**Who it is for**
- First-time pilots who want aerial pictures at a gift price. Our brand sells only online, so parcel damage and early breakages come straight back to us as returns.

**What it is**
- A foldable camera quadcopter: four arms, four propellers and a front camera, styled like a sports car.
- The handset, propeller guards and charging lead are separate accessories. The aircraft must accept clip-on guards.

**Volume and price**
- 200,000 a year.
- Retail price about €40, factory cost at most €12.

**Size and mass**
- Folded, with battery and propellers fitted: within 140 × 110 × 60 mm.
- Take-off mass at most 150 g. It carries only its own cameras.

**Flight**
- 3.7 V supply, with 22 W to the motors in hover.
- Hovers for 0.13 h (just under 8 minutes) on one charge.
- Rotor speed at most 9,000 rpm, for noise and fingers.
- Still climbs when the battery is half used.
- Holds its position indoors. Dry, calm air only.

**Use**
- Folds and opens by hand, without tools. The arms stay put in flight.
- The front camera can be aimed anywhere from level to straight down.
- The battery comes out without tools, so that a spare can be sold, and charges from 5 V through a micro-USB socket.

**Damage and returns**
- Survives a 1 m fall onto a wooden floor, and a knock on an arm in flight.
- The customer can change a propeller with one small screwdriver.

**Safety**
- Must pass EN 71-1 and EN 62115. The cell can't be reached by hand, and a blocked rotor doesn't overheat its motor.

# The design

**Hover power sets the mass**

A 0.9 Ah cell at 3.7 V holds 3.3 Wh. The motors take 22 W and the video and control electronics a little over 1 W, so a full discharge lasts about 0.14 h. That is under a tenth more than 0.13 h, so the cell's charge at 6 A must be measured.

I aim for 132 g, or 33 g a rotor. Hover power rises with mass to the power 1.5, so at the permitted 150 g the same rotors would need about 27 W. Power is therefore the tighter limit.

Rotor size matters as much. Four rotors of 109 mm sweep 0.037 m², and holding 1.3 N on them takes an ideal 4.9 W. Rotors of 65 mm could sit directly on small motors, but the ideal power would rise by 109/65, to 8.2 W, and the battery would be flat in about 6 minutes, even without gear losses. I take the large, slow rotors.

**Two decks of arms**

The front and rear arms measure 71 and 67 mm from hinge to rotor, each with an 11 mm pod radius and a 5 mm knuckle besides. In line along one flank they would take 170 mm, against 140 mm allowed. Side by side they would add at least a 10.4 mm arm to each flank, and bring the folded width from 97 to about 118 mm.

So the arms fold on two levels, 22 mm apart. The rear arms swing forward first, and the front arms swing back above them. The folded rear hubs end 32 mm above the ground and the front arms' covers start at 33 mm. Legs under the front pods make up for their height, and two belly feet carry the tail.

**Small brushed motors, geared down**

Brushless motors would last longer, but each needs a three-phase controller, which the €12 cost rules out. A coreless 8 × 16 mm brushed motor needs one MOSFET.

Each rotor takes about 3 mN m at 7,100 rpm in hover. Through a 5 : 1 reduction at 85% efficiency this asks 3 / (5 × 0.85) = 0.7 mN m of the motor at 35,500 rpm, for about 1.45 A. Four motors take 21.5 W. Full throttle gives an estimated 8,100 rpm, on a full pack too, because the flight board caps the voltage.

An upright motor would need 18 mm of pod height with its walls, while the pod is 13.5 mm from cover to dome. The motor therefore lies in the arm, and a nine-tooth acetal pinion turns a 45-tooth PA6 crown gear. The 1.5 mm stainless shaft runs in two bronze bushes. The gear's hub bears on the lower bush and passes the lift into the arm. The can runs warm, so it is bedded in silicone adhesive, under six air slots. In hover it sheds about 5.4 − 2.6 = 2.8 W, and its temperature beside the ABS is to be worked out.

**An arm that holds in flight and gives in a knock**

A screwed joint would need a tool and break in a crash. Instead, each arm turns on a 4.9 mm post of the lower shell, in a closed sleeve 9.9 mm long. With 0.07 mm of play, the rotor can rise by 0.07 × 71 / 9.9 = 0.5 mm.

An acetal leaf presses its bump into a V notch that lies 2 degrees past centre, so it pushes the arm onto its stop. I estimate 16 mN m of hold, against at most 5.3 mN m of rotor reaction. The leaf stays bent, so what acetal's creep leaves of this must be worked out. Clicking out takes about 38 mN m, or 0.5 N at the pod. A front pod that hits a wall folds back. Past about 55 degrees its leg enters the rear propeller's circle, so the swing must be worked out or limited.

The motor leads leave through a window beside the sleeve. Folding by 114 to 115 degrees winds 7.5 mm of them onto a collar, and a loop in the body supplies that length.

**Propellers the customer can change**

Two PP blades swing on posts between two ABS hub plates. Spinning throws them open, and a blade that strikes something swings back. PP bends where ABS would crack. One central screw holds the propeller to a carrier with two flats.

**A camera aimed by hand**

A servo would add cost, mass and a part to return. The camera head turns on two trunnions instead, each with a rubber ring squeezed from 1 to 0.84 mm. Moulded stops end the travel at level and straight down. A second camera in the belly looks down for position hold.

**A battery that slides out of the tail**

A cell under a screwed hatch would fail the no-tools demand, and a bare pouch the safety one. The cell lies in an ABS case welded by ultrasound. Finger and thumb pinch a latch and a tab behind the tail. A key rib lets the pack in one way up only.

The micro-USB socket goes in the pack's side, hidden while the pack is home, so the aircraft can't fly on the lead. The charger gives 0.3 A, so a charge takes at least 3 hours.

The flight board lies on the battery tunnel. It ends a motor's pulse at 2.8 A, and stops all four motors when a rotor stays blocked for 0.3 s. It also reads the pack's voltage and shortens the pulses, so that the motors never get more mean voltage than from a pack at 3.7 V.

**Moulding for 200,000 a year**

At this volume moulds pay for every plastic piece. ABS serves shells, arms and housings, with walls of about 1 to 1.2 mm and draft on the standing faces. Acetal serves the springs, pinions and carriers.

The body parts along a seam that is high at the nose and low at the tail, so each pair of hinges lies at the seam. Arms and blades are handed. The detent spring and each arm cover are not, which saves moulds.

**Assembly and service**

1. Each arm is built aside: bushes, motor with pinion, gear with shaft, carrier, cover.
2. The lower shell takes the WiFi board, belly camera, tunnel, springs, lamps and grille from above.
3. The arms drop onto their posts, the board is screwed down and the leads are plugged in.
4. The upper shell closes the upright body. Four hinge screws and six body screws enter from below.
5. The camera follows on two screws and its own plug, then the propellers and the battery.

An arm can be changed once the camera, which covers four of the body screws, and the upper shell are off.

**Check against the brief**

- *Folded size:* met, about 127 × 97 × 54 mm over pinch tab, blades and hubs, against 140 × 110 × 60 mm.
- *Mass:* met by estimate, 132 g of 150 g.
- *Supply and motor power:* 3.7 V met; 21.5 W in hover, to be tested.
- *Hover for 0.13 h:* to be tested. It uses about nine tenths of the charge. If the cell gives less at 6 A, a larger one is needed.
- *Rotor speed:* estimated 8,100 rpm, to be tested. Without the voltage cap a full pack would reach 8,900 rpm, only 1% below a limit meant for fingers. The cap leaves 10%, but a full pack lifts 1.3 instead of 1.6 times the weight.
- *Climb on a half-used battery:* to be tested. Thrust grows with speed squared, so 8,100 rpm at 3.7 V gives 1.3 times the weight. That is a thin reserve. It stays open: if the climb is weak, mass must come off or the motors change.
- *Position hold:* to be tested. Dry, calm air is assumed: the motors are open to dust and water.
- *Folding by hand:* met in layout; the hold of the detents is to be tested.
- *Camera range:* met, 90 degrees; the rings' hold in flight is to be tested.
- *Battery removal and micro-USB charging:* removal met, by about 4.5 N at the latch; the charging board is drawn, but its socket must still be added to the model.
- *Guards:* each pod has a hook window, but no guard is drawn, so the fit isn't shown and must be worked out.
- *1 m fall and knocks:* to be tested. The front legs are the most exposed. Their stress at 1.3 J, and the parcel's packing, are still to be worked out.
- *Propeller change:* met, one screw.
- *EN 71-1 and EN 62115:* to be tested. The welded case shuts in the cell. A blocked rotor puts at most 4.2 × 2.8 × 0.3 = 3.5 J into its motor, about 15 K over a 0.6 g rotor; repeated restarts are to be tested.
- *Volume:* moulding suits 200,000 a year.
- *Cost:* not costed, so €12 isn't shown: parts, moulds and assembly must be priced. Brushed motors, the hand-set camera and the shared moulds serve it.

Two more weak spots are in the drive. Without the voltage cap, a full pack at full throttle would put up to 2.45 A through a motor rated at 2.1 A. That is for short bursts, and a beginner won't keep them short. The cap brings the steady current down to about 1.45 × (8,100 / 7,100)² = 1.9 A, to be measured on a full pack. The gear's contact ratio also falls from 1.26 to 1.14 when the shaft drops within its end float. The pinion's wear must be measured before release.

design.py (build123d, millimetres) builds the pieces and their assembly, and ends with product, the parts list, where each made piece names the folder of its shop programs. Its other words: bodies: what moves as one, the first standing still; joins: how the copies of a body hold; joints: a tree, each at 0 in the pose drawn; after: joints that move first; holds_by: the pair that keeps a setting, or hand, or load; stops: copies that meet at the end of a range; couples: gears, screws, belts and cables; cables: drawn only; comes_out: pulls right out; bends: pressed aside as the other moves; limbs: a latch, tab or flap that bends as part of its piece; yearly: how many are made in a year; spec: the ratings, loads, sizes and flows of such a product; drives: what moves each axis; tools: tool points with their payload; balances: it walks, flies, swims or balances. Part 1 of 3:

FILE: design.py
"""Folding camera quadcopter. The nose points to -Y, and the aircraft's left is +X."""
import math
from bisect import bisect
from functools import cache

from build123d import *


# ---- Moulding and fastening
WALL = 1.0
SHELL_WALL = 1.2
RIB = 1.0
DRAFT, LEAST_DRAFT, BOSS_DRAFT = 0.75, 0.6, 1.2
SHUT_OFF = 2.5  # draft of notches, where the mould's halves meet
PLAY = 0.1
GRIP = 0.04  # interference of pressed pegs, bushes and pinions
SMALL_SCREW, SMALL_LENGTH = 1.4, 4
BODY_SCREW, BODY_LENGTH = 1.7, 5
PILOT = 0.8  # pilot hole over screw diameter
BOSS_D = 3.0
BODY_BOSS_D = 3.6
WELL_D = 3.6  # room for a screw head and its driver

# ---- Body
HALF = 18.6  # half width at the seam
BELLY = 10.8
CHIN = 34.4
FRONT_SEAM, REAR_SEAM = 44.2, 20.6
SEAM_SLOPE = (2, 20)  # between these Y the seam falls from the front level to the rear one
NOSE_Y, NOSE_R = -64, 26
TAIL_Y = 54.4
TUB_FRONT = -26
NOSE_PLAN = [(10.7, NOSE_Y, 25.5), (26.3, -48.7, NOSE_R)]  # corners: x, y, radius
LIP_PLAN = [(12, -66.3, 24), (26.6, -48.4, 32)]
ROOF_PLAN = [*NOSE_PLAN, (27.4, -14, 22), (18.4, -0.5, 5), (18.4, 51, 4.5), (9, TAIL_Y - 0.2, 24)]
TUB_PLAN = [(HALF, TUB_FRONT, 2), (HALF, 51.1, 4.7), (9, TAIL_Y, 24)]
ROOF_ROWS = [(-64, 47.2, 44.7), (-56, 48.5, 44.7), (-42, 50.3, 44.7), (-25, 51.2, 44.7), (-10, 50.5, 44.7), (2, 49.1, 44.7), (26, 45.4, 41.2), (55, 39.9, 35.9)]  # y, crown, top of the side
CHIN_LEVELS = [(FRONT_SEAM, 0, 0), (38.2, 0.1, 0), (36.6, 0.9, 2), (CHIN, 3, 7)]  # z, inset, set back
CHIN_ROOM_LEVELS = [(46, 1.2, None), (38.4, 1.3, None), (37.6, 2, 3), (CHIN + SHELL_WALL, 3.8, 7.8)]
SHOULDER_PLAN = [(14, 23.6, 0), (27.3, 24.6, 1.5), (29.4, 35.5, 8), (27.2, 42, 3), (23.4, 46.4, 3), (14, 50.5, 0)]
SHOULDER_TOP, SHOULDER_FALL = 27.4, 17  # height at the body's side, degrees
RELIEF, PANEL_DEPTH = 0.3, 0.8  # depth of lines and of panels in the roof
BONNET = [(6.6, -50.6, 2), (16.6, -20, 0)]
BONNET_SLOPE, BONNET_FADE = 4, 1.75  # degrees
CHEVRON = [(1.3, 13.2, 13.6), (-2.2, 13.2, 14.8), (-12, 16.5, 18.6), (-22, 19.9, 22.4), (-30.5, 18.5, 19.9), (-39, 17, 17.4)]  # y, inner and outer x
CHEVRON_PAD = [(12.4, 0.4, 0), (12.4, -2.4, 0), (19.1, -22.2, 0), (16.4, -39.4, 0), (18.4, -39.4, 0), (23.4, -22, 0), (14.8, 0.4, 0)]
PANEL_LINE = [(22.4, -21.8), (14.4, -49.5)]
BONNET_LINE = [(-12.4, -54.9), (0, -57.6), (12.4, -54.9)]
LINE_WIDTH = 0.6
SCOOP = [(12.9, 4.6, 0.5), (15.2, 1.2, 0.3), (21, 1.2, 0), (21, 28.5, 0), (17.4, 28.5, 0.5), (13.3, 26, 0.5)]
SCOOP_VANE = [(15.4, 17.2, 0.3), (17.3, 13.5, 0.3), (17.3, 26.6, 0.3), (15.4, 25, 0.3)]
SCOOP_FLOOR = ((13, 15, 45.3), 8.5, 22)  # a point of it, its fall to the tail and to the side
SPOILER = [(6.3, 36.5, 0.5), (11.9, 44.6, 0.3), (7.8, 47.3, 1), (3, 47.9, 8)]
SPOILER_FLOOR = ((0, 36.5, 43.35), 16.5, 0)
SPOILER_LINE = [(11.9, 44.6), (15.6, 50)]
FINS = [((0, 31), (0, 23), 1.7), ((6.2, 26.6), (9.4, 17.6), 1.0), ((-6.2, 26.6), (-9.4, 17.6), 1.0)]  # ends, height
LENS = [(22.8, -41.8, 0.3), (14, -49, 1.5), (12, -51.8, 1.5), (12, -55, 0.5), (13.4, -58.2, 0.5), (17.4, -55, 8), (21, -50.4, 1)]
LENS_PANEL = [(20, -48.2, 0.3), (11.6, -55, 0), (13.6, -56.6, 0.3), (19.4, -51.2, 0.3)]
LENS_FLANGE = [(22.4, -40, 0.5), (12.8, -47.8, 1.5), (10.4, -51.4, 1.5), (10.4, -56.2, 0.5), (18, -50, 0)]
GRILLE_BOTTOM, GRILLE_SILL = 38.6, 39.6
GRILLE_R, GRILLE_T = 24.6, 1.4
GRILLE_SPAN, GRILLE_WINDOW = 69, 63  # degrees to each side
GRILLE_RIBS = (-22, 22)  # degrees
MESH_PITCH, MESH_CELL = 2.4, 1.6
BUTTON_Y, BUTTON_D, BUTTON_TILT = 2.5, 10.2, 7.5
BUTTON_SEAT, BUTTON_TRAVEL, BUTTON_FREE = 46.2, 0.25, 0.35  # free lift, so that the shell never holds the switch down
BUTTON_FLANGE, BUTTON_SOCKET = BUTTON_SEAT - BUTTON_FREE, 2.2  # the button is a cap, pressed this deep onto the switch's plunger
FOOT_AT, FOOT_LONG = (10, 38), 7  # belly feet
FRONT_BOSSES = [(7, -52.5), (12.5, -39.5)]
REAR_BOSS = (19.9, 42.8)
HINGE_POCKET = (13, 16.6, -24.4, -18.1)  # cored out from below, under each front hinge
LED_AT, LED_Z = (16.3, -47), 40.4

# ---- Arms; their own frame has the rotor axis as Z and the arm's top as Z = 0
ROTOR_X = 81
ARMS = {  # rotor y, top, sweep, hinge to rotor along and across, knuckle bottom and top, pod radius and blend
    "front": dict(y=-63, top=44, sweep=-28, reach=70.8, crank=4.3, low=-8.4, high=0, pod=9.8, blend=5),
    "rear": dict(y=65, top=22, sweep=25.5, reach=67, crank=5.7, low=-10, high=-1.6, pod=11, blend=9),
}
ARM_W, ARM_H, ARM_EDGE = 10.4, 10, 1.3
BAND_R, BAND_TOP, BAND_BLEND = 11, -4.6, 9
DOME_R, DOME_TOP, DOME_EDGE, DOME_BLEND = 9, 2.5, 2.6, 1.5
RECESS_D, RECESS_Z = 7, 0.6
KNUCKLE_R, HEEL, FLARE = 5, 8.5, 10.5
# Each knuckle is a closed sleeve on a tall post of the lower shell. A spigot of the upper shell enters the post, and a screw draws the two together
POST_D, POST_DRAFT, POST_PLAY = 4.9, 0.9, 0.07
COLLAR_H, COLLAR_WALL, HINGE_LENGTH = 1.5, 0.9, 12
SPIGOT_D, SPIGOT_H, SHELL_ROOM = 2.85, 2.6, 0.25  # where the shells meet, the holes have room for their shrinkage to differ
LEAD_WINDOW = (3.55, 5.6, 4.3)  # from and to along the root, and width: it passes the motor's plug, 3.4 x 1.3 in section
LEAD_RELIEF = (4.6, 38, 1.5)  # radius, degrees to each side and depth of the recess at each rear window
STEP = (10.4, 16.5)  # where the rear arm's top steps down, from the hinge
ARM_CREASE, CREASE_DEPTH = [(-57, -6), (-51, 6)], 0.1  # across the top of each front arm
VENTS_X, VENT_Y, VENT_SIZE = (-12.4, -17.7, -23), 2.1, (4, 1.3)
# The push-on propeller guards are accessories like the handset, and are not fitted. Their hooks catch behind a window in each pod's end.
GUARD_LUG, GUARD_WINDOW = 40, (4.6, 3.2)  # degrees; width, height
COVER_END = 14  # from the hinge
COVER_SCREWS = [(-7.9, 5.6), (-7.9, -5.6), (-45, 0)]
LEG_SCREWS = [(4.8, 8.3), (4.8, -8.3)]  # beside each front leg
LEG_TOP, LEG_TIP, LEG_BLEND = (4.9, 10.6), (3.3, 4.6), 2.5  # offset, diameter
NUB_AT, NUB_D, NUB_H = (-2, 7.6), 2, 2
# Detent: the leaf's bump bears on one flank of a V notch that lies past centre, and so presses the arm on its stop with 16 mN m; 38 mN m click it out
LEAF_LONG, LEAF_H, LEAF_T, LEAF_SEAT, SEAT_WALL = 15.7, 8.4, 0.85, 0.55, 1.35
LEAF_GAP, BUMP_R, BUMP_RAMP = 0.8, 0.9, 2.2
LEAF_COVER = {"front": 1.3, "rear": 1.1}  # a rib of the upper shell reaches this far behind the leaf's face, and holds it down however far it is bent
NOTCH, PAST_CENTRE, LEAF_PRELOAD = 0.35, 2, 0.37  # how deep the bump sits; degrees; 0.3 of the preload is left when all play is taken up

# ---- Rotor drive: the pod is too low for an upright motor, so this lies under the vents and turns a crown gear
MOTOR_D, MOTOR_LONG, MOTOR_SHAFT_D = 8, 16, 1
MOTOR_X, MOTOR_Z = -8.9, -5.1
CRADLE_D = MOTOR_D + 0.04  # the can runs warm, so it is bedded in silicone adhesive
MODULE, PINION_TEETH, CROWN_TEETH = 0.3, 9, 45
PRESSURE, SHIFT, BACKLASH = math.radians(20), 0.3, 0.08
PINION_X, PINION_LONG = -8.6, 2.6
CROWN_RADII, CROWN_TIP, CROWN_ROOT = (6.85, 7.65), 1.15, 1.82  # tip and root below the motor's axis; contact ratio 1.26 at mid face, 1.14 with the shaft dropped
SHAFT_D, SHAFT_END_D, SHAFT_END = 1.5, 1.2, 3
BUSH_D, BUSH_LONG, FLANGE_D, FLANGE_T = 3, 2, 4, 0.4
TUBE_BOTTOM, END_FLOAT = -5.6, 0.05  # the carrier is pressed down onto a feeler of this thickness, and stays short of the shaft's shoulder
GEAR_Z = TUBE_BOTTOM - FLANGE_T - END_FLOAT / 2
CARRIER_Z = RECESS_Z + FLANGE_T + END_FLOAT / 2
SHOULDER_Z = CARRIER_Z - 0.2
CARRIER_D, DRIVE_D, DRIVE_FLATS = 4.6, 3.6, 2.8
RATIO = CROWN_TEETH // PINION_TEETH

# ---- Propellers
HUB_LONG, HUB_W, HUB_T = 18, 6.8, 1.2
HUB_SEAT, HUB_SPLIT, HUB_TOP = 4.2, 7.8, 10
PIVOT_X, PIVOT_D, PEG_D = 5.6, 2.6, 1.6
ROOT_R, ROOT_T, ROOT_LONG = 3.2, 2, 5.4
ROOT_Z = HUB_TOP - HUB_T - PLAY - ROOT_T
BLADE_ROWS = [  # x from the pivot, leading edge y and z, trailing edge y and z, thickness
    (3.7, 3.7, 1.1, -3.7, 0.1, 1.4), (5.2, 5.5, 1.15, -5, -1.3, 1.3), (7.5, 6.6, 1.15, -6.3, -2.7, 1.2), (11, 6.8, 1, -7.2, -3.6, 1.15),
    (15, 6.5, 0.7, -7.2, -3.75, 1.1), (21, 5.9, 0.2, -6.6, -3.7, 1.05), (28, 5.3, -0.35, -5.8, -3.6, 1), (35, 4.7, -0.9, -5, -3.5, 0.95),
    (42, 4, -1.45, -4.1, -3.4, 0.9), (46, 3.7, -1.75, -3.6, -3.35, 0.85), (48, 3.4, -1.95, -3.3, -3.3, 0.8), (49, 2.4, -2.2, -2.4, -3.15, 0.8)]
BLADE_LAND, CAMBER = 0.7, 0.045  # edges as thick as PP fills
BLADE_SWING, PARKED = 90, 13  # folded blades point this far away from the body
ROTORS = {  # arm, side, hand (1 is anticlockwise from above), angle as drawn
    "front left": ("front", 1, -1, 51), "front right": ("front", -1, 1, 131),
    "rear left": ("rear", 1, 1, 133), "rear right": ("rear", -1, -1, 50)}

# ---- Camera
TILT_Y, TILT_Z, TILT = -57.4, 21.2, 90
HEAD_SIZE, FACE_SIZE, FACE_OUT = (23.2, 17, 4), (20.8, 14, 3.2), 10  # width, height, corner
LENS_X, LENS_D, HEAD_WALL = -5.3, 6, 1.2
PLATE_SEAT, MODULE_SEAT = FACE_OUT - HEAD_WALL, FACE_OUT - 2 * HEAD_WALL
TRUNNION_D, TRUNNION_BORE, TRUNNION_END = 5, 2.6, 15.2
PLATE_GATE, GATE_ROOM = (3, 0), 3  # a hole behind the faceplate takes the stub of its gate
HEAD_PEGS = [(7.5, 4.6), (7.5, -4.6)]
TAB_R, TAB_T, TAB_W = 10.6, 1.2, 8  # stop tab
STOP_Z = TILT_Z + 9.2
CHEEK_X, CHEEK_STEPS = 12, [(8.5, 18.4), (7, 19.4), (5.4, 20.3)]  # radius, outer x
RING_X, RING_CORD = 13.7, 1  # friction rings
HOUSING_FRONT, HOUSING_BOTTOM = -46.2, 12.7
HOUSING_ENDS, HOUSING_TAPER = {1: CHIN, -1: HOUSING_BOTTOM}, {1: 5, -1: DRAFT}
CHEEK_SCREW, HOUSING_SCREW, MOUNT_SCREW = (15.1, -62.9), (13.4, -31.6), (5.5, -38)
LINK_SIZE, LINK_Z = (7.4, 8, 4.2), 17.1  # the socket in the body that the camera's lead plugs into

# ---- Battery and boards
PACK_W, PACK_H, PACK_FRONT, PACK_Z = 28.4, 13.4, -14.7, 19.2
PACK_SPLIT, PACK_WALL, DIRECTOR = 27.6, 1.1, (0.5, 0.35)  # the lid's energy director: base, height
LID_RIM = PACK_SPLIT + 0.07  # as moulded; the melt makes up the rest
CELL_SIZE, CELL_X, CELL_Y = (25, 42, 10), 0.4, 12.8  # a 102540 pouch, 2 longer with its protection board; 1.3 is free above it, and a channel beside it
LATCH_W, LATCH_T, LATCH_ROOT, LATCH_BARB, LATCH_LIFT = 9, 2, 36, 1.1, 4.6  # about 4.5 N at the lip free it
HOOD_HALF, HOOD_Z = LATCH_W / 2 + 1, PACK_Z + LATCH_T + 2  # the closed recess that the latch lies in
PINCH_TAB, PINCH_RIBS = 5, (2.3, 4.4)  # how far latch and lid stand out behind the tail; where their ribs are
KEY_X, KEY_H = 10, 1  # a rib under the pack, which lets it in one way up only
SOCKET_SIZE, PLUG_LONG, PLUG_Y = (10, 5, 5), 5.5, PACK_FRONT - 0.6  # the pack stops on the tail before it meets the plug's face
CONTACTS_X, CONTACT_LONG, FUNNEL = (2.5, -1.9), 4.5, 0.5
CHARGER_SIZE, CHARGER_CORNER, CHARGER_AT, CHARGER_Z = (18, 12, 0.8), 0.6, (3.9, 44.6), PACK_SPLIT - 2.1
CHARGER_PADS = [(-7.2, y) for y in (3.6, 0, -3.6)]  # the cell's plus, thermistor and minus
USB_SIZE = (8.2, 3.2)  # clears the mouth of a micro-USB B socket
TUNNEL_WALL, TUNNEL_FRONT, TUNNEL_END = 1.1, PLUG_Y - 1.1, TAIL_Y - 5
TUNNEL_HALF, TUNNEL_TOP = PACK_W / 2 + 0.25 + TUNNEL_WALL, PACK_Z + PACK_H + 0.25 + TUNNEL_WALL
TUNNEL_LUG, RAIL_X, CROSS_RIBS = (8.8, -19.4), 12.6, (-9, 14)
LEAD_CLIP = (11, 31)  # on the tunnel, for the rear motors' leads
BOARD_Z, BOARD_T, BOARD_HALF, BOARD_Y = 37.2, 1.0, 12.5, (-30, 25)
BOARD_CORNER, BOARD_HOLE = 1.5, 1.7
MOTOR_SOCKETS = {"front": (8.3, BOARD_Y[0]), "rear": (4.2, BOARD_Y[1])}  # mouths of the left sockets on the flight board
BOARD_SCREWS = [(x, y) for y in (-12.5, 12.5) for x in (9.5, -9.5)]
SWITCH_SIZE, SWITCH_H, PLUNGER_D = 6, 7, 3.5
BAROMETER_AT, FOAM_SIZE, FOAM_CORNER = (-8.5, 4), (5, 5, 3), 0.6
WIFI_SIZE, WIFI_Y, WIFI_Z = (22, 32, 0.8), 4, 15.4
WIFI_SCREWS = [(8.5, WIFI_Y + 13.5), (-8.5, WIFI_Y - 13.5)]
FLOW_Y, MODULE_SIZE = 27, 8
LEAD_D, MOTOR_LEAD_D = 0.6, 0.7  # 30 and 28 AWG


# ---------------------------------------------------------------- shapes that many pieces use
def outline(corners, inset=0.0, z=0.0):
    """A closed outline of lines and arcs round corners (x, y, radius), anticlockwise, moved in by inset."""
    points = [Vector(x, y, z) for x, y, _ in corners]
    edges, ends = [], []
    for i, here in enumerate(points):
        a, b = (here - points[i - 1]).normalized(), (points[(i + 1) % len(points)] - here).normalized()
        turn = math.atan2(a.cross(b).Z, a.dot(b))
        inward = Vector(-a.Y - b.Y, a.X + b.X).normalized()
        here += inward * (inset / math.cos(turn / 2))
        r = corners[i][2] and max(corners[i][2] - math.copysign(1, turn) * inset, 0.15)
        run = r * math.tan(abs(turn) / 2)
        ends.append((here - a * run, here + inward * math.copysign(r / math.cos(turn / 2) - r, turn), here + b * run))
    for i, (start, middle, end) in enumerate(ends):
        if corners[i][2]:
            edges.append(Edge.make_three_point_arc(start, middle, end))
        edges.append(Edge.make_line(end, ends[(i + 1) % len(ends)][0]))
    return Wire(edges)


def mirrored(corners):
    return [(-x, y, r) for x, y, r in reversed(corners)]


def both_sides(half):
    return [*half, *mirrored(half)]


def pair(x, y):
    return [(x, y), (-x, y)]


def rectangle(x0, x1, y0, y1, r=0):
    (x0, x1), (y0, y1) = sorted((x0, x1)), sorted((y0, y1))
    return [(x0, y0, r), (x1, y0, r), (x1, y1, r), (x0, y1, r)]


def lean(height, draft=DRAFT):
    return abs(height) * math.tan(math.radians(draft))


def block(corners, base, end, draft=0.0, inset=0.0):
    """The outline at height base, drawn to height end and narrowing by draft."""
    if not draft:
        return Solid.extrude(Face(outline(corners, inset, base)), (0, 0, end - base))
    return Solid.make_loft([outline(corners, inset, base), outline(corners, inset + lean(end - base, draft), end)], ruled=True)


def box(x0, x1, y0, y1, base, end, draft=0.0, r=0):
    return block(rectangle(x0, x1, y0, y1, r), base, end, draft)


def post(at, d, tip, root, draft=DRAFT):
    """A round boss or core pin of diameter d at its tip, growing toward its root."""
    plane = Plane((*at, tip), z_dir=(0, 0, root - tip))
    if not draft:
        return Solid.make_cylinder(d / 2, abs(root - tip), plane)
    return Solid.make_cone(d / 2, d / 2 + lean(root - tip, draft), abs(root - tip), plane)


def pin(at, d, z0, z1):
    return post(at, d, z0, z1, 0)


def strip(a, b, width):
    a, b = Vector(a), Vector(b)
    side = (b - a).normalized().cross(Vector(0, 0, width / 2))
    return [(p.X, p.Y, 0) for p in (a + side, b + side, b - side, a - side)]


def rib(a, b, tip, root, width=SHELL_WALL):
    return block(strip(a, b, width), tip, root, -DRAFT)


def pilot(at, screw, length, mouth, way):
    """The cored hole of a self-tapping screw, with a lead-in."""
    lead = Solid.make_cone(screw / 2 + 0.05, screw * PILOT / 2, 0.25, Plane((*at, mouth), z_dir=(0, 0, way)))
    return lead.fuse(pin(at, screw * PILOT, mouth, mouth + way * (length + 0.5)))


def along_x(profile, x0, x1):
    """A side profile of corners (y, z, radius), drawn from x0 to x1."""
    return Plane.YZ * block(profile, x0, x1)


def smooth(rows, at):
    """The columns of rows at a value of their first one, on curves that never overshoot."""
    k = min(max(bisect([r[0] for r in rows], at) - 1, 0), len(rows) - 2)
    step, values = rows[k + 1][0] - rows[k][0], []
    t = (at - rows[k][0]) / step
    for c in range(1, len(rows[0])):
        rates = [(b[c] - a[c]) / (b[0] - a[0]) for a, b in zip(rows, rows[1:])]
        slopes = [rates[0], *(2 * p * q / (p + q) if p * q > 0 else 0 for p, q in zip(rates, rates[1:])), rates[-1]]
        values.append((1 + 2 * t) * (1 - t) ** 2 * rows[k][c] + t * t * (3 - 2 * t) * rows[k + 1][c] + step * t * (1 - t) * ((1 - t) * slopes[k] - t * slopes[k + 1]))
    return values


# ---------------------------------------------------------------- where the arms stand
def arm_place(kind, side=1):
    arm = ARMS[kind]
    return Location((side * ROTOR_X, arm["y"], arm["top"]), (0, 0, 90 - side * (90 - arm["sweep"])))


def crank_side(kind, side=1):
    """1 where the hinge lies on the arm's own +Y side."""
    return side if kind == "front" else -side


def on_arm(kind, side, x, y, z=0.0):
    """A point of the arm, with y toward its hinge, in the aircraft's frame."""
    return (arm_place(kind, side) * Pos(x, crank_side(kind, side) * y, z)).position


def hinge(kind, side=1):
    return on_arm(kind, side, -ARMS[kind]["reach"], ARMS[kind]["crank"])


def fold(kind):
    """Degrees from open to where the pod lies against the body."""
    out = on_arm(kind, 1, 0, 0) - hinge(kind)
    flank = {"front": HALF, "rear": CHEEK_STEPS[0][1]}[kind]  # the tail, or the camera housing
    closed = math.degrees(math.acos((flank + BAND_R - hinge(kind).X) / out.length))
    return round(closed + abs(math.degrees(math.atan2(out.Y, out.X))), 2)


def hinge_floor(kind):
    return {"front": CHIN, "rear": BELLY}[kind] + SHELL_WALL


def hinge_seam(kind):
    return {"front": FRONT_SEAM, "rear": REAR_SEAM}[kind]


def post_top(kind):
    """The hinge post stands a little proud of the arm's collar."""
    return ARMS[kind]["top"] + ARMS[kind]["high"] + COLLAR_H + PLAY


def leaf_x(kind):
    """The face of the left detent spring."""
    return hinge(kind).X - KNUCKLE_R - LEAF_GAP


def swing_room(kind):
    """The window that the left arm sweeps through; the edge that it meets when open is its stop."""
    reach, crank, way = ARMS[kind]["reach"], ARMS[kind]["crank"], crank_side(kind)
    at = hinge(kind)
    opened = [on_arm(kind, 1, x - reach, y) for x, y in ((-3.6, crank - 3.9), (HEEL - 0.3, -ARM_W / 2 - 0.02), (30, -ARM_W / 2 - 0.02))]
    closed = [at + (on_arm(kind, 1, x - reach, y) - at).rotate(Axis.Z, way * fold(kind)) for x, y in ((30, ARM_W / 2 + 0.4), (FLARE + 0.6, ARM_W / 2 + 0.4), (1.5, crank + 6.2), (-2, crank + 5.6))]
    return [(p.X, p.Y, 0) for p in [*opened, at + Vector(40, 0), *closed][::way]]


def arm_windows():
    return [block(sided(swing_room(kind), side), hinge_floor(kind), 46, -SHUT_OFF) for kind in ARMS for side in (1, -1)]


# ---------------------------------------------------------------- body
@cache
def canopy(wall=0.0):
    """The roof and sides from nose to tail, or the room inside them."""
    plan = outline(both_sides(ROOF_PLAN))
    nose = plan.param_at_point((0, NOSE_Y, 0))
    first, last, count, bottom = 2.4, plan.length / 2 - 6.5, 56, REAR_SEAM - 3 - wall
    sections = []
    for i in range(count):
        t = (nose + (first + (last - first) * i / (count - 1)) / plan.length) % 1
        edge, way = plan @ t, plan % t
        crown, side = smooth(ROOF_ROWS, edge.Y)
        near_end = max(1 - min(edge.Y - NOSE_Y, TAIL_Y - edge.Y) / 4, 0)
        rise = (crown - side) * (0.55 + 0.45 * math.sqrt(1 - near_end**2)) - wall / 4
        out, side = Vector(way.Y, -way.X), side - wall * 0.75
        edge -= out * wall
        spot = lambda f, z, grow=0: Vector(f * (edge.X + grow * out.X * lean(1) * (side - z)), edge.Y + out.Y * lean(1) * (side - z), z)
        arch = [spot(1, side), spot(1, side + rise, 1), spot(0.85, side + 1.1 * rise), spot(-0.85, side + 1.1 * rise), spot(-1, side + rise, 1), spot(-1, side)]
        left, right = spot(1, bottom, 1), spot(-1, bottom, 1)
        sections.append(Wire([Edge.make_line(left, arch[0]), Edge.make_bezier(*arch), Edge.make_line(arch[-1], right), Edge.make_line(right, left)]))
    return Solid.make_loft(sections)


def below_seam():
    front, rear = SEAM_SLOPE
    return along_x([(-100, -40, 0), (100, -40, 0), (100, REAR_SEAM, 0), (rear, REAR_SEAM, 0), (front, FRONT_SEAM, 0), (-100, FRONT_SEAM, 0)], -70, 70)


def above(floor, side=1, lower=0.0):
    """All that lies over a sloping floor."""
    (x, y, z), to_tail, to_side = floor
    return Pos(side * x, y, z - lower) * Rot(-to_tail, side * to_side, 0) * box(-60, 60, -60, 60, 0, 40)


def sided(corners, side):
    return corners if side > 0 else mirrored(corners)


def shoulder(side, wall=0.0):
    """The bulge over a rear hinge."""
    with BuildPart() as bulge:
        add(block(sided(SHOULDER_PLAN, side), REAR_SEAM - 2, SHOULDER_TOP + 3, 4, wall - lean(2, 4)))
        add(above(((HALF, 0, SHOULDER_TOP), 0, SHOULDER_FALL), side, wall * 1.05), mode=Mode.SUBTRACT)
        if not wall:
            fillet(bulge.faces().sort_by(Axis.Z)[-1].edges(), 0.8)
    return bulge.part


def roof_pads(wall):
    """What the roof's room loses under scoops, spoiler and sunk panels."""
    pads = [block(sided(SCOOP, side), 36, 52, inset=-wall) & above(SCOOP_FLOOR, side, wall) for side in (1, -1)]
    pads += [block(both_sides(SPOILER), 36, 52, inset=-wall) & above(SPOILER_FLOOR, 1, wall)]
    panels = [block(both_sides([(8.4, -52, 2), (15, -33, 0)]), 45, 54), *(block(sided(CHEVRON_PAD, side), 44.8, 54) for side in (1, -1))]
    return [*pads, Part() + panels - Pos(0, 0, RELIEF - PANEL_DEPTH) * canopy(SHELL_WALL)]


def battery_mouth(base, end):
    half = PACK_W / 2 + 0.25
    return box(-half, half, TAIL_Y - 4.5, TAIL_Y + 3, base, end, -SHUT_OFF)


def grille_window():
    return block([(*radial(way * GRILLE_WINDOW, r), 0) for way, r in ((-1, 8), (-1, 100), (1, 100), (1, 8))], GRILLE_SILL, 46, -SHUT_OFF)


def cable_notch():
    """Holds the camera's socket in the body's front wall, and lets the plug out of the camera housing."""
    half = LINK_SIZE[0] / 2 + PLAY
    return box(-half, half, TUB_FRONT - 3, TUB_FRONT + 3, LINK_Z - LINK_SIZE[2] / 2, 46, -SHUT_OFF)


def radial(angle, r):
    """A point at a radius from the middle of the nose's arc."""
    return r * math.sin(math.radians(angle)), NOSE_Y + NOSE_R - r * math.cos(math.radians(angle))


def fin(a, b, height):
    """A low three-sided fin on the roof."""
    root = lambda p, up: Vector(p[0], p[1], smooth(ROOF_ROWS, p[1])[0] - 0.004 * p[0] ** 2 + up)
    peak = 0.25 if a[0] == 0 else 0.85
    sections = []
    for t, half, up in ((0, 0.35, -0.1), (peak, 1.25, height), (1, 0.35, -0.1)):
        at = [u + (v - u) * t for u, v in zip(a, b)]
        sections.append(Wire.make_polygon([root(at, z) + Vector(x, 0) for x, z in ((-half, -0.55), (half, -0.55), (0.2, up), (-0.2, up))]))
    return Solid.make_loft(sections, ruled=True)


def chevron(side):
    """A V groove beside the bonnet, deepest where it is widest."""
    height = lambda x, y: max(point.Z for point, _ in canopy().find_intersection_points(Axis((x, y, 0), (0, 0, 1))))
    widest, sections = max(outer - inner for _, inner, outer in CHEVRON), []
    for y, inner, outer in CHEVRON:
        middle, depth = (inner + outer) / 2, PANEL_DEPTH * (outer - inner) / widest
        groove = [(x, height(x, y) - sunk - PLAY) for x, sunk in ((inner, 0), (middle, depth), (outer, 0))]
        sections.append(Wire.make_polygon([(side * x, y, z) for x, z in [*groove, (outer, 54), (inner, 54)]]))
    return Solid.make_loft(sections, ruled=True)


def make_upper_shell():
    button, tunnel = (0, BUTTON_Y), TUNNEL_TOP + 0.05
    with BuildPart() as room:
        add(canopy(SHELL_WALL))
        add([shoulder(side, WALL) for side in (1, -1)])
        add(roof_pads(WALL), mode=Mode.SUBTRACT)
        # Bosses, hinge spigots and the ribs that hold grille, springs and tunnel down
        inside = [post(button, BUTTON_D + 2.6, BUTTON_SEAT, 52)]
        inside += [rib(radial(a, GRILLE_R - 2.4), radial(a, NOSE_R), FRONT_SEAM, 52) for a in GRILLE_RIBS]
        for side in (1, -1):
            inside += [post((side * x, y), BODY_BOSS_D, FRONT_SEAM - 3.4, 52, BOSS_DRAFT) for x, y in FRONT_BOSSES]
            inside += [post((side * REAR_BOSS[0], REAR_BOSS[1]), BODY_BOSS_D, REAR_SEAM, 28.5, BOSS_DRAFT)]
            inside += [rib((side * 9, TAIL_Y - 7), (side * 9, TAIL_Y), tunnel, 44), rib((side * (HALF - 0.2), -16), (side * (HALF - 0.2), -7), FRONT_SEAM, 52), rib((side * (HALF - 0.75), -7), (side * 26, -7), FRONT_SEAM, 52)]
            for kind in ARMS:
                at, seam, top = hinge(kind, side), hinge_seam(kind), post_top(kind)
                spigot = turned([(0, -SPIGOT_H), (SPIGOT_D / 2 - 0.3, -SPIGOT_H), (SPIGOT_D / 2, 0.3 - SPIGOT_H), (SPIGOT_D / 2 + lean(SPIGOT_H + 6), 6), (0, 6)])
                inside += [Pos(at.X, at.Y, top) * spigot, *(rib((at.X - 2.2, at.Y - y), (at.X + 2.2, at.Y + y), top, top + 6, RIB) for y in (2.2, -2.2))]
                y = at.Y + 2.1 * crank_side(kind)
                inside += [rib((side * (leaf_x(kind) - LEAF_COVER[kind]), y), (at.X - side * 3.9, y), seam, 52)]
        add(inside, mode=Mode.SUBTRACT)
    with BuildPart() as shell:
        add(canopy())
        add([shoulder(side) for side in (1, -1)])
        # Bonnet panel, chevrons and panel lines
        grooves = [block(sided(strip(*PANEL_LINE, LINE_WIDTH), side), 44.8, 54) for side in (1, -1)]
        grooves += [block(sided(strip(*SPOILER_LINE, LINE_WIDTH), side), 37.2, 54) for side in (1, -1)]
        with BuildSketch(Plane.XY.offset(45)) as line:
            SlotArc(Edge.make_three_point_arc(*BONNET_LINE), LINE_WIDTH)
        grooves += [extrude(line.sketch, 9, mode=Mode.PRIVATE)]
        add(Part() + grooves - Pos(0, 0, -RELIEF) * canopy(), mode=Mode.SUBTRACT)
        add([chevron(side) for side in (1, -1)], mode=Mode.SUBTRACT)
        front = BONNET[0][1]
        crown = smooth(ROOF_ROWS, front)[0]
        across = Axis((0, front, crown), (1, 0, 0))
        flanks = block(both_sides(BONNET), crown - 2, crown + 1, -50, 2).rotate(across, BONNET_SLOPE)
        add(flanks - Pos(0, 0, -PANEL_DEPTH) * canopy().rotate(across, BONNET_FADE), mode=Mode.SUBTRACT)
        # Scoops, spoiler and fins
        for side in (1, -1):
            vane = block(sided(SCOOP_VANE, side), 36, 52) - above(SCOOP_FLOOR, side, -0.5)
            add((block(sided(SCOOP, side), 36, 52) & above(SCOOP_FLOOR, side)) - vane, mode=Mode.SUBTRACT)
        add(block(both_sides(SPOILER), 36, 52) & above(SPOILER_FLOOR), mode=Mode.SUBTRACT)
        add([fin(*row) for row in FINS])
        add(room.part, mode=Mode.SUBTRACT)
        bosses = [pin(at, BODY_BOSS_D + 1, FRONT_SEAM - 4, 50) for spot in FRONT_BOSSES for at in pair(*spot)]
        bosses += [pin(at, BOSS_D + 1, post_top(kind) - SPIGOT_H - 0.3, 50) for kind in ARMS for at in pair(hinge(kind).X, hinge(kind).Y)]
        add(below_seam() - bosses, mode=Mode.SUBTRACT)
        # Windows and holes
        holes = [pin(button, BUTTON_D + 0.4, 44, 54), box(-0.7, 0.7, BUTTON_Y, BUTTON_Y - BUTTON_D, 44, BUTTON_SEAT + 1.1), battery_mouth(PACK_Z + PACK_H + 0.25, REAR_SEAM - 1)]
        holes += [post(button, BUTTON_D, BUTTON_SEAT + 0.6, BUTTON_SEAT - 0.1, 45)]  # leads the button in
        for side in (1, -1):
            holes += [block(sided(LENS, side), 43, 54, inset=-PLAY)]
            holes += [pilot((side * x, y), BODY_SCREW, BODY_LENGTH - WALL, FRONT_SEAM - 3.4, 1) for x, y in FRONT_BOSSES]
            holes += [pilot((side * REAR_BOSS[0], REAR_BOSS[1]), BODY_SCREW, BODY_LENGTH - WALL, REAR_SEAM, 1)]
            for kind in ARMS:
                at, mouth = hinge(kind, side), post_top(kind) - SPIGOT_H
                holes += [pilot((at.X, at.Y), SMALL_SCREW, hinge_floor(kind) - SHELL_WALL + HINGE_LENGTH - mouth, mouth, 1)]
        add(holes, mode=Mode.SUBTRACT)
    return shell.part


def chin(levels):
    """The tray under the bonnet; a level whose set back is None follows the upper shell's nose."""
    def plan(back):
        nose = NOSE_PLAN if back is None else [(x, y + back * share, r * (1 - back / 36)) for (x, y, r), share in zip(LIP_PLAN, (1, 0.5))]
        return both_sides([*nose, (27, TUB_FRONT + 3, 4.5)])
    return Solid.make_loft([outline(plan(back), inset, z) for z, inset, back in levels], ruled=True)


def tub(wall=0.0):
    top, bottom = FRONT_SEAM + 1 + wall, BELLY + wall
    with BuildPart() as hull:
        add(block(both_sides(TUB_PLAN), top, bottom, DRAFT, wall - lean(top - REAR_SEAM)))
        fillet(hull.faces().sort_by(Axis.Z)[0].edges(), 1.8 - wall)
        add([block(sided(SHOULDER_PLAN, side), REAR_SEAM + 0.5 + wall, bottom, DRAFT, wall) for side in (1, -1)])
    return hull.part


def key_notch():
    """In the sill of the battery's mouth."""
    return box(KEY_X - 1, KEY_X + 1, TAIL_Y - 2.5, TAIL_Y + 3, PACK_Z - KEY_H - 0.3, PACK_Z + 1, -SHUT_OFF)


def hinge_post(kind):
    """Its top is at Z = 0."""
    r, high = POST_D / 2, post_top(kind) - hinge_floor(kind) + 0.5
    return turned([(0, -high), (r + lean(high, POST_DRAFT), -high), (r + lean(0.2, POST_DRAFT), -0.2), (r - 0.2, 0), (0, 0)])


def leaf_seat(kind, side, way):
    """Holds one end of a detent spring: a post behind it, a wall at its end that leaves it no float, and a low lip before it."""
    base, face = hinge_floor(kind), leaf_x(kind)
    back, end = face - LEAF_T, hinge(kind).Y + way * LEAF_LONG / 2
    near, far, top = end - way * LEAF_SEAT, end + way * SEAT_WALL, base + LEAF_H - 1.5
    corner = [(back - RIB - PLAY, near), (back, near), (back, end), (face + 2 * PLAY, end), (face + 2 * PLAY, far), (back - RIB - PLAY, far)]
    tall = block(sided([(x, y, 0) for x, y in corner[::way]], side), base - 0.5, top, LEAST_DRAFT)
    return [tall, box(side * (face + PLAY), side * (face + PLAY + RIB), end - way * 1.2, end + way * RIB, base - 0.5, base + 3)]


def socket_posts(kind, floor):
    """They take the push on the motors' plugs off the flight board."""
    x, mouth = MOTOR_SOCKETS[kind]
    return [post(at, 1.6, BOARD_Z - 0.03, floor - 0.5) for at in pair(x, mouth + 2.5 * crank_side(kind))]


def make_lower_shell():
    floor, deck, rail = BELLY + SHELL_WALL, CHIN + SHELL_WALL, PACK_Z - PLAY
    tunnel = TUNNEL_HALF + lean(PACK_H + 1) + PLAY
    with BuildPart() as shell:
        add([tub(), chin(CHIN_LEVELS)])
        add([pin((hinge("front", side).X, hinge("front").Y), 2 * KNUCKLE_R + 1, CHIN, deck) for side in (1, -1)])
        x0, x1, y0, y1 = HINGE_POCKET
        room = tub(SHELL_WALL) - [box(side * (x0 - SHELL_WALL), side * 22, y0 - 4, y1 + SHELL_WALL, deck, BELLY, -DRAFT) for side in (1, -1)]
        add([room, chin(CHIN_ROOM_LEVELS), box(SHELL_WALL - HALF, HALF - SHELL_WALL, TUB_FRONT - 2, TUB_FRONT + 6, deck, 50)], mode=Mode.SUBTRACT)
        add([box(side * x0, side * x1, y0, y1, CHIN, BELLY - 1, -DRAFT, 0.5) for side in (1, -1)], mode=Mode.SUBTRACT)
        add(box(-60, 60, -80, 80, 0, 60) - below_seam(), mode=Mode.SUBTRACT)
        # Grille and arm windows, battery mouth, notch for the camera's socket
        add([grille_window(), *arm_windows(), battery_mouth(rail, 25), key_notch(), cable_notch()], mode=Mode.SUBTRACT)
        inside, holes = socket_posts("front", deck), []
        for a in GRILLE_RIBS:
            seat, back = rib(radial(a, GRILLE_R - 3.2), radial(a, GRILLE_R + 0.5), GRILLE_BOTTOM, CHIN), rib(radial(a, GRILLE_R - 4.6), radial(a, GRILLE_R - GRILLE_T - 0.2), GRILLE_BOTTOM + 3, CHIN)
            inside += [(seat + back) & Pos(0, 0.3, 0.3) * chin(CHIN_LEVELS)]
        for side in (1, -1):
            # A stop behind each end of the grille keeps it from sliding round its arc
            x, y = radial(GRILLE_SPAN, GRILLE_R)
            y += PLAY + SHELL_WALL / 2
            inside += [rib((side * (x - 2.3), y), (side * (x + 4), y), GRILLE_BOTTOM + 3, CHIN) & Pos(-side * 0.5, 0.3, 0.3) * chin(CHIN_LEVELS)]
            for kind in ARMS:
                at, top = hinge(kind, side), post_top(kind)
                inside += [Pos(at.X, at.Y, top) * hinge_post(kind), *leaf_seat(kind, side, 1), *leaf_seat(kind, side, -1)]
                holes += [post((at.X, at.Y), SPIGOT_D + SHELL_ROOM, top - SPIGOT_H - PLAY, top + 1), post((at.X, at.Y), SMALL_SCREW + 0.3, hinge_floor(kind) - SHELL_WALL, top, BOSS_DRAFT)]
            for (x, y), base, top in [*((spot, CHIN, FRONT_SEAM - 3.4) for spot in FRONT_BOSSES), (REAR_BOSS, BELLY, REAR_SEAM)]:
                at, lip = (side * x, y), 0.8 * (base == CHIN)
                inside += [post(at, WELL_D + 2 * RIB + 0.1, top + lip, base + 0.5)]
                holes += [post(at, WELL_D, top - WALL, base - 1), pin(at, BODY_SCREW + 0.3, base, top + 2)]
                holes += [pin(at, BODY_BOSS_D + SHELL_ROOM, top, top + 2)] * bool(lip)
            inside += [rib((side * REAR_BOSS[0], REAR_BOSS[1]), (side * 21.6, 46.4), REAR_SEAM, floor - 0.3, 3.6)]
            # A web ties the rear spring's seat to the boss, and the floor's blend is cut away under the spring
            face, middle = leaf_x("rear"), hinge("rear").Y
            inside += [rib((side * (face + 0.2), middle + (LEAF_LONG + SEAT_WALL) / 2), (side * REAR_BOSS[0], REAR_BOSS[1]), floor + 3, floor - 0.3, 1.8)]
            holes += [box(side * (face - LEAF_T), side * (face + PLAY), middle - LEAF_LONG / 2, middle, floor, floor + 1)]
            inside += [rib((side * RAIL_X, a), (side * RAIL_X, b), rail, floor - 0.5) for a, b in ((y1 + WALL / 2, 1), (7, TAIL_Y - 1.9))]
            for y in CROSS_RIBS:
                wall = HALF - 0.85
                inside += [rib((side * RAIL_X, y), (side * wall, y), rail, floor - 0.3)]
                inside += [box(side * tunnel, side * wall, y - SHELL_WALL / 2, y + SHELL_WALL / 2, rail, rail + 1.2)]
            at = (side * TUNNEL_LUG[0], TUNNEL_LUG[1])
            inside += [post(at, BOSS_D, rail, floor - 0.5)]
            holes += [pilot(at, SMALL_SCREW, SMALL_LENGTH - WALL, rail, -1)]
            at = (side * MOUNT_SCREW[0], MOUNT_SCREW[1])
            inside += [post(at, BODY_BOSS_D, CHIN + 5.5, CHIN + 0.5)]
            holes += [pilot(at, BODY_SCREW, BODY_LENGTH - WALL, CHIN, 1)]
            at = (side * LED_AT[0], LED_AT[1])
            inside += [post(at, 5.8, LED_Z + 1, CHIN + 0.7) - [pin(at, 3.9, LED_Z, 45), rib((at[0] - 4, at[1]), (at[0] + 4, at[1]), deck, 45, 1.4)]]
            x, y = FOOT_AT
            inside += [box(side * x - 0.6, side * x + 0.6, y - FOOT_LONG / 2, y + FOOT_LONG / 2, 0, BELLY + 0.5, -3, 0.55)]
        # Cheeks that back the battery plug; between them the seat and stop of the camera's socket
        x, sill, end = LINK_SIZE[0] / 2 + 0.9, LINK_Z - LINK_SIZE[2] / 2, TUB_FRONT + LINK_SIZE[1] + PLAY
        inside += [rib((side * x, TUB_FRONT + 0.7), (side * x, PLUG_Y - PLUG_LONG - 0.15), PACK_SPLIT + 2, floor - 0.5) for side in (1, -1)]
        inside += [rib((0, TUB_FRONT + 0.7), (0, end + 0.5), sill, floor - 0.5), rib((-2, end + 0.6), (2, end + 0.6), sill + 1.2, floor - 0.5)]
        inside += [post(at, BOSS_D, WIFI_Z, floor - 0.5) for at in WIFI_SCREWS] + [post((-x, y), 2, WIFI_Z, floor - 0.5) for x, y in WIFI_SCREWS]
        holes += [pilot(at, SMALL_SCREW, SMALL_LENGTH - WIFI_SIZE[2], WIFI_Z, -1) for at in WIFI_SCREWS]
        half = MODULE_SIZE / 2 + PLAY
        rim = half + SHELL_WALL
        inside += [box(-rim, rim, FLOW_Y - rim, FLOW_Y + rim, floor - 0.5, floor + 2.5) - box(-half, half, FLOW_Y - half, FLOW_Y + half, floor, 20)]
        holes += [pin((0, FLOW_Y), LENS_D + 0.2, 0, floor + 1)]
        holes += [box(x - 0.7, x + 0.7, y - 4.5, y + 4.5, BELLY - 1, floor + 0.1, r=0.6) for x in (-6, -3, 0, 3, 6) for y in (-2, 10)]
        add(inside)
        add(holes, mode=Mode.SUBTRACT)
    return shell.part


def make_lens(side):
    with BuildPart() as lens:
        add(block(sided(LENS, side), FRONT_SEAM + 0.1, 54) & canopy())
        add(block(sided(LENS_FLANGE, side), FRONT_SEAM + 0.1, 54) & Pos(0, 0, -0.04) * canopy(SHELL_WALL))
        add(Pos(0, 0, -WALL - 0.1) * canopy(SHELL_WALL), mode=Mode.SUBTRACT)
        add(block(sided(LENS_PANEL, side), 45, 54) - Pos(0, 0, -RELIEF) * canopy(), mode=Mode.SUBTRACT)
    return lens.part


def make_left_headlight_lens():
    return make_lens(1)


def make_right_headlight_lens():
    return make_lens(-1)


def make_grille():
    """Its origin is the middle of the nose's arc, on the floor."""
    middle = (GRILLE_SILL + FRONT_SEAM) / 2
    with BuildPart() as grille:
        with BuildSketch(Plane.XY.offset(GRILLE_BOTTOM)):
            Circle(GRILLE_R)
            Circle(GRILLE_R - GRILLE_T, mode=Mode.SUBTRACT)
            with Locations((0, -GRILLE_R * math.cos(math.radians(GRILLE_SPAN)))):
                Rectangle(60, 30, align=(Align.CENTER, Align.MAX), mode=Mode.INTERSECT)
        extrude(amount=FRONT_SEAM - GRILLE_BOTTOM - 0.05)
        with BuildSketch(Plane.XZ) as mesh:
            for row, count in ((-1, 16), (0, 17), (1, 16)):
                with Locations((0, middle + row * MESH_PITCH / 2)), GridLocations(MESH_PITCH, 0, count, 1):
                    Polygon((MESH_CELL / 2, 0), (0, 0.7), (-MESH_CELL / 2, 0), (0, -0.7), align=None)
        cells = extrude(mesh.sketch, 30, mode=Mode.PRIVATE)
        add(cells - pin((0, 0), 2 * (GRILLE_R - 0.4), 30, 50), mode=Mode.SUBTRACT)
    return grille.part


def switch_top():
    return BOARD_Z + BOARD_T + SWITCH_H

def make_power_button():
    top = Plane((0, 0, smooth(ROOF_ROWS, BUTTON_Y)[0] + 0.05)).rotated((-BUTTON_TILT, 0, 0))
    with BuildPart() as button:
        add([post((0, 0), BUTTON_D - 0.1, 52, BUTTON_FLANGE - 0.5), pin((0, 0), BUTTON_D + 2.2, BUTTON_FLANGE - RIB, BUTTON_FLANGE)])
        add(box(-0.55, 0.55, 0, -BUTTON_D / 2 - 1, BUTTON_FLANGE - 0.5, BUTTON_FLANGE + 1))  # key, toward the nose, where the shell's collar is deepest
        split(bisect_by=top, keep=Keep.BOTTOM)
        add(post((0, 0), BUTTON_D - 2 * WALL - 0.1, 52, 40) - top * box(-9, 9, -9, 9, -SHELL_WALL, 9), mode=Mode.SUBTRACT)
        # The socket for the switch's plunger
        mouth, bore = switch_top() - BUTTON_SOCKET, PLUNGER_D - GRIP
        add(post((0, 0), bore + 2 * RIB, mouth, 52) - top * box(-9, 9, -9, 9, -SHELL_WALL + 0.3, 9))
        hollow = turned([(0, mouth), (bore / 2 + 0.3, mouth), (bore / 2, mouth + 0.3), (bore / 2, switch_top()), (bore / 2 - 0.4, switch_top()), (bore / 2 - 0.5, 52), (0, 52)])
        add(hollow - top * box(-9, 9, -9, 9, -SHELL_WALL, 9), mode=Mode.SUBTRACT)
        with BuildSketch(top):
            Circle(2.7)
            Circle(2.3, mode=Mode.SUBTRACT)
            with Locations((0, 2.5)):
                Rectangle(1.8, 1.4, mode=Mode.SUBTRACT)
            with Locations((0, 0.7)):
                Rectangle(0.45, 3.4)
        extrude(amount=-0.2, dir=(0, 0, 1), mode=Mode.SUBTRACT)
    return button.part


def make_detent_spring():
    """. Its face lies on X = 0, and the bump stands out toward +X, with ramps that the arm slides down as it is fitted."""
    tip = LEAF_GAP + NOTCH + LEAF_PRELOAD
    with BuildPart() as bump:
        with BuildSketch():
            SlotCenterPoint((0, 0), (tip - BUMP_R, 0), 2 * BUMP_R)
        extrude(amount=LEAF_H)
        with BuildSketch(Plane.XZ):
            Polygon((0, 0.2), (tip + PLAY, BUMP_RAMP), (tip + PLAY, LEAF_H - BUMP_RAMP), (0, LEAF_H - 0.2), align=None)
        extrude(amount=2 * BUMP_R, both=True, mode=Mode.INTERSECT)
    with BuildPart() as leaf:
        Box(LEAF_T, LEAF_LONG - 0.02, LEAF_H, align=(Align.MAX, Align.CENTER, Align.MIN))
        chamfer(leaf.edges().filter_by(Axis.X), 0.3)
        add(bump.part)
    return leaf.part


# ---------------------------------------------------------------- arms
def knuckle_tangent(kind, x, y, way):
    """Where a wall meets the knuckle, coming from the beam's edge at x from the hinge."""
    reach, crank = ARMS[kind]["reach"], ARMS[kind]["crank"]
    angle = math.atan2(y - crank, x) + way * math.acos(KNUCKLE_R / math.hypot(x, y - crank))
    return Vector(KNUCKLE_R * math.cos(angle) - reach, crank + KNUCKLE_R * math.sin(angle))


def root_place(kind):
    """On the hinge's axis, with X midway between the two walls that leave the knuckle."""
    at = Vector(-ARMS[kind]["reach"], ARMS[kind]["crank"])
    across = knuckle_tangent(kind, FLARE, ARM_W / 2, 1) - knuckle_tangent(kind, HEEL, -ARM_W / 2, -1)
    return Location(at, (0, 0, -math.degrees(math.atan2(across.X, across.Y))))


def lead_window(kind, top, grow=0.0):
    """Beside the sleeve, up through the arm's top."""
    near, far, width = LEAD_WINDOW
    return root_place(kind) * block(rectangle(near, far, -width / 2, width / 2, 0.5), -ARM_H - 0.5, top, DRAFT, -grow)


def lead_relief():
    """Opens the inner corners of a rear window up to the collar, so that the leads lie inside the shoulder's wall as the window passes under it."""
    r, angle, depth = LEAD_RELIEF
    floor, top, wide = ARMS["rear"]["high"] - depth, ARMS["rear"]["high"] + 0.5, lean(r + 1, angle)
    sector = block([(0, 0, 0), (r + 1, -wide, 0), (r + 1, wide, 0)], floor, top, -DRAFT) & post((0, 0), 2 * r, floor, top, SHUT_OFF)
    return root_place("rear") * sector


def detent_notch(kind, angle):
    """A V that faces angle; the bump touches its one flank halfway up the knuckle."""
    arm, past, draft = ARMS[kind], math.radians(PAST_CENTRE), LEAST_DRAFT
    apex = (KNUCKLE_R - NOTCH + BUMP_R) * (math.cos(past) - math.sin(past)) - BUMP_R * math.sqrt(2)
    vee = block([(apex, 0, 0.3), (apex + 1.5, -1.5, 0), (apex + 1.5, 1.5, 0)], arm["low"] - 1, arm["high"] + 1, -draft, lean(LEAF_H / 2 + 1, draft))
    return Location((-arm["reach"], arm["crank"]), (0, 0, angle)) * vee


@cache
def arm_plan(kind, pod, blend, root=True):
    """An arm's outline at its lower edge: pod and beam, and with root its cranked knuckle."""
    reach, crank, half = ARMS[kind]["reach"], ARMS[kind]["crank"], ARM_W / 2
    with BuildSketch() as plan:
        Circle(pod)
        if root:
            a, b = knuckle_tangent(kind, FLARE, half, 1), knuckle_tangent(kind, HEEL, -half, -1)
            with BuildLine():
                Polyline(b, (HEEL - reach, -half), (0, -half), (0, half), (FLARE - reach, half), a)
                ThreePointArc(a, (-reach - KNUCKLE_R, crank), b)
            make_face()
            fillet(plan.vertices().sort_by_distance((HEEL - reach, -half))[0], 3)
            fillet(plan.vertices().sort_by_distance((FLARE - reach, half))[0], 6)
        else:
            Rectangle(reach - COVER_END, ARM_W, align=(Align.MAX, Align.CENTER))
        fillet([v for v in plan.vertices() if abs(abs(v.Y) - half) < 0.01 and -pod < v.X < 0], blend)
    return plan.sketch


def inset_plan(plan, wall):
    return Face(plan.face().outer_wire().offset_2d(-wall)) if wall else plan.face()


def arm_body(kind, wall=0.0):
    """An arm's outside, or the room in it."""
    arm, low = ARMS[kind], -ARM_H - 2 * bool(wall)
    wall_low = wall and wall - lean(2)
    with BuildPart() as body:
        extrude(Pos(0, 0, low) * inset_plan(arm_plan(kind, arm["pod"], arm["blend"]), wall_low), -low - wall, dir=(0, 0, 1), taper=DRAFT)
        fillet(body.faces().sort_by(Axis.Z)[-1].edges(), max(ARM_EDGE - wall, 0.45))
        if arm["pod"] < BAND_R:
            band = extrude(Pos(0, 0, low) * inset_plan(arm_plan(kind, BAND_R, BAND_BLEND, False), wall_low), BAND_TOP - low - wall, dir=(0, 0, 1), taper=DRAFT, mode=Mode.PRIVATE)
            add(band & box(-25, 20, -20, 20, -20, 0))
        with BuildSketch(Plane.XZ) as dome:
            Polygon((0, -3), (DOME_R - wall, -3), (DOME_R - wall - 0.1, DOME_TOP - wall), (0, DOME_TOP - wall), align=None)
            fillet(dome.vertices().group_by(Axis.Y)[-1].sort_by(Axis.X)[-1], DOME_EDGE - wall)
        revolve(axis=Axis.Z)
        if not wall:
            fillet(body.edges(Select.NEW), DOME_BLEND)
        if arm["high"]:
            near, far = (x + 2.4 * wall - arm["reach"] for x in STEP[::-1])
            add(block([(-90, -7, 0), (far - 1, -7, 0), (near + 1, 7, 0), (near + 1, 20, 0), (-90, 20, 0)], arm["high"] - wall, 5), mode=Mode.SUBTRACT)
    return body.part


def under_root(kind):
    """What lies below an arm's lower edge; the front arm's rises to its knuckle."""
    x, low = -ARMS[kind]["reach"], ARMS[kind]["low"]
    ramp = [(x + COVER_END, -ARM_H, 0), (x + COVER_END - 4, low, 0)] * (low > -ARM_H)
    return Plane.XZ * block([(-140, -60, 0), (60, -60, 0), (60, -ARM_H, 0), *ramp, (-140, low, 0)], -60, 60)


def guard_window(out=0.0):
    width, height = GUARD_WINDOW
    return Plane.YZ * box(-width / 2, width / 2, -5.6 - height / 2, -5.6 + height / 2, BAND_R - 2.8, BAND_R + 2 + out, -DRAFT, 0.3)


def cover_screws(kind):
    return COVER_SCREWS + LEG_SCREWS * (kind == "front")


@cache
def arm(kind):
    """An arm whose hinge lies on its +Y side."""
    reach, crank, low, high = (ARMS[kind][key] for key in ("reach", "crank", "low", "high"))
    at, back = (-reach, crank), MOTOR_X - MOTOR_LONG
    with BuildPart() as room:
        add(arm_body(kind, WALL))
        ribs = [pin((0, 0), RECESS_D + 2 * WALL, RECESS_Z - WALL, 4), post((0, 0), BUSH_D + 2 * WALL, TUBE_BOTTOM, 0)]
        ribs += [post(spot, BOSS_D - 0.1, -ARM_H, 1) for spot in cover_screws(kind)]
        ribs += [box(x, x + RIB, -6, 6, MOTOR_Z + 2, 2) for x in (MOTOR_X + 0.05, back - RIB - 0.1)]
        cradle = Plane.YZ * pin((0, MOTOR_Z), CRADLE_D, back, MOTOR_X)
        ribs += [box(x - RIB / 2, x + RIB / 2, -6, 6, MOTOR_Z, 0) - cradle for x in ((a + b) / 2 for a, b in zip(VENTS_X, VENTS_X[1:]))]
        # The wall that bears on the open stop is twice as thick
        start = knuckle_tangent(kind, HEEL, -ARM_W / 2, -1)
        wall = Plane(start, x_dir=Vector(HEEL - reach, -ARM_W / 2) - start, z_dir=(0, 0, 1))
        ribs += [wall * box(3.2, 15, 0, 2 * WALL, -ARM_H - 2.5, 0, -DRAFT), box(HEEL - reach, 24 - reach, -ARM_W / 2, 1.9 - ARM_W / 2, 1.4 - ARM_H, 0, -DRAFT)]
        sleeve = {"front": LEAD_WINDOW[0] + 0.6, "rear": LEAD_RELIEF[0]}[kind]
        ribs += [root_place(kind) * box(-7, sleeve, -7, 7, -ARM_H - 2.5, 0, -DRAFT)]  # closes the sleeve
        add(ribs, mode=Mode.SUBTRACT)
    with BuildPart() as part:
        add(arm_body(kind))
        if kind == "rear":
            add(lead_relief(), mode=Mode.SUBTRACT)
        add(post(at, POST_D + POST_PLAY + 2 * COLLAR_WALL, high + COLLAR_H, high - LEAD_RELIEF[2] - 0.5))  # the leads wind on this collar
        if kind == "front":
            add(block(strip(*ARM_CREASE, LINE_WIDTH), -CREASE_DEPTH, 1), mode=Mode.SUBTRACT)
        # Seats of the propeller guard
        add(box(8, BAND_R + 1.2, -3.3, 3.3, -ARM_H, -2.6, DRAFT, 0.6))
        if ARMS[kind]["pod"] < BAND_R:
            add([Rot(0, 0, way * GUARD_LUG) * box(8.5, BAND_R - 0.25, -1.6, 1.6, BAND_TOP - 0.5, -1.6, DRAFT, 0.5) for way in (1, -1)])
        add([room.part, under_root(kind), guard_window()], mode=Mode.SUBTRACT)
        with BuildSketch(Plane.XY.offset(1)):
            with Locations([(x, way * VENT_Y) for x in VENTS_X for way in (1, -1)]):
                SlotOverall(*VENT_SIZE)
        extrude(amount=-2.3, mode=Mode.SUBTRACT)
        holes = [pin((0, 0), RECESS_D, RECESS_Z, 4), pin((0, 0), BUSH_D - 0.6, TUBE_BOTTOM, 1)]
        holes += [pin((0, 0), BUSH_D - GRIP, z, z + way * (BUSH_LONG + 0.2)) for z, way in ((RECESS_Z, -1), (TUBE_BOTTOM, 1))]
        holes += [pilot(spot, SMALL_SCREW, SMALL_LENGTH - WALL, -ARM_H, 1) for spot in cover_screws(kind)]
        # The sleeve's bore with its lead-in, the leads' window, and the detent notches, open and folded
        inboard = 180 + abs(ARMS[kind]["sweep"])
        holes += [post(at, POST_D + POST_PLAY, high + COLLAR_H + PLAY, low - 1, POST_DRAFT), post(at, POST_D, low + 0.5, low - 0.1, 45), lead_window(kind, high + 0.5)]
        holes += [detent_notch(kind, inboard + PAST_CENTRE), detent_notch(kind, inboard - fold(kind) - PAST_CENTRE)]
        add(holes, mode=Mode.SUBTRACT)
    return part.part


def handed(shape, side):
    with BuildPart() as part:
        add(shape)
        if side < 0:
            mirror(about=Plane.XZ, mode=Mode.REPLACE)
    return part.part


def make_front_left_arm():
    return handed(arm("front"), 1)


def make_front_right_arm():
    return handed(arm("front"), -1)


def make_rear_left_arm():
    return handed(arm("rear"), -1)


def make_rear_right_arm():
    return handed(arm("rear"), 1)


def leg(wall=0.0):
    """A cone that leans in a little, from the cover down to the ground."""
    (x0, d0), (x1, d1) = LEG_TOP, LEG_TIP
    top, tip = Vector(x0, 0, -ARM_H - WALL / 2), Vector(x1, 0, 0.05 - ARMS["front"]["top"])
    long = (top - tip).length + 1.6 * wall
    with BuildPart() as cone:
        with BuildSketch(Plane.XZ) as section:
            flare = [(d0 / 2 - wall, long)] if wall else [(d0 / 2, long - PLAY), (d0 / 2 + LEG_BLEND, long - PLAY), (d0 / 2 + LEG_BLEND, long)]
            Polygon((0, wall), (d1 / 2 - wall, wall), *flare, (0, long), align=None)
            fillet(section.vertices().sort_by_distance((d1 / 2, 0))[0], 1.5 - wall)
            if not wall:
                fillet(section.vertices().sort_by_distance(flare[0])[0], LEG_BLEND)
        revolve(axis=Axis.Z)
    return Plane(tip, x_dir=(0, 1, 0), z_dir=top - tip) * cone.part
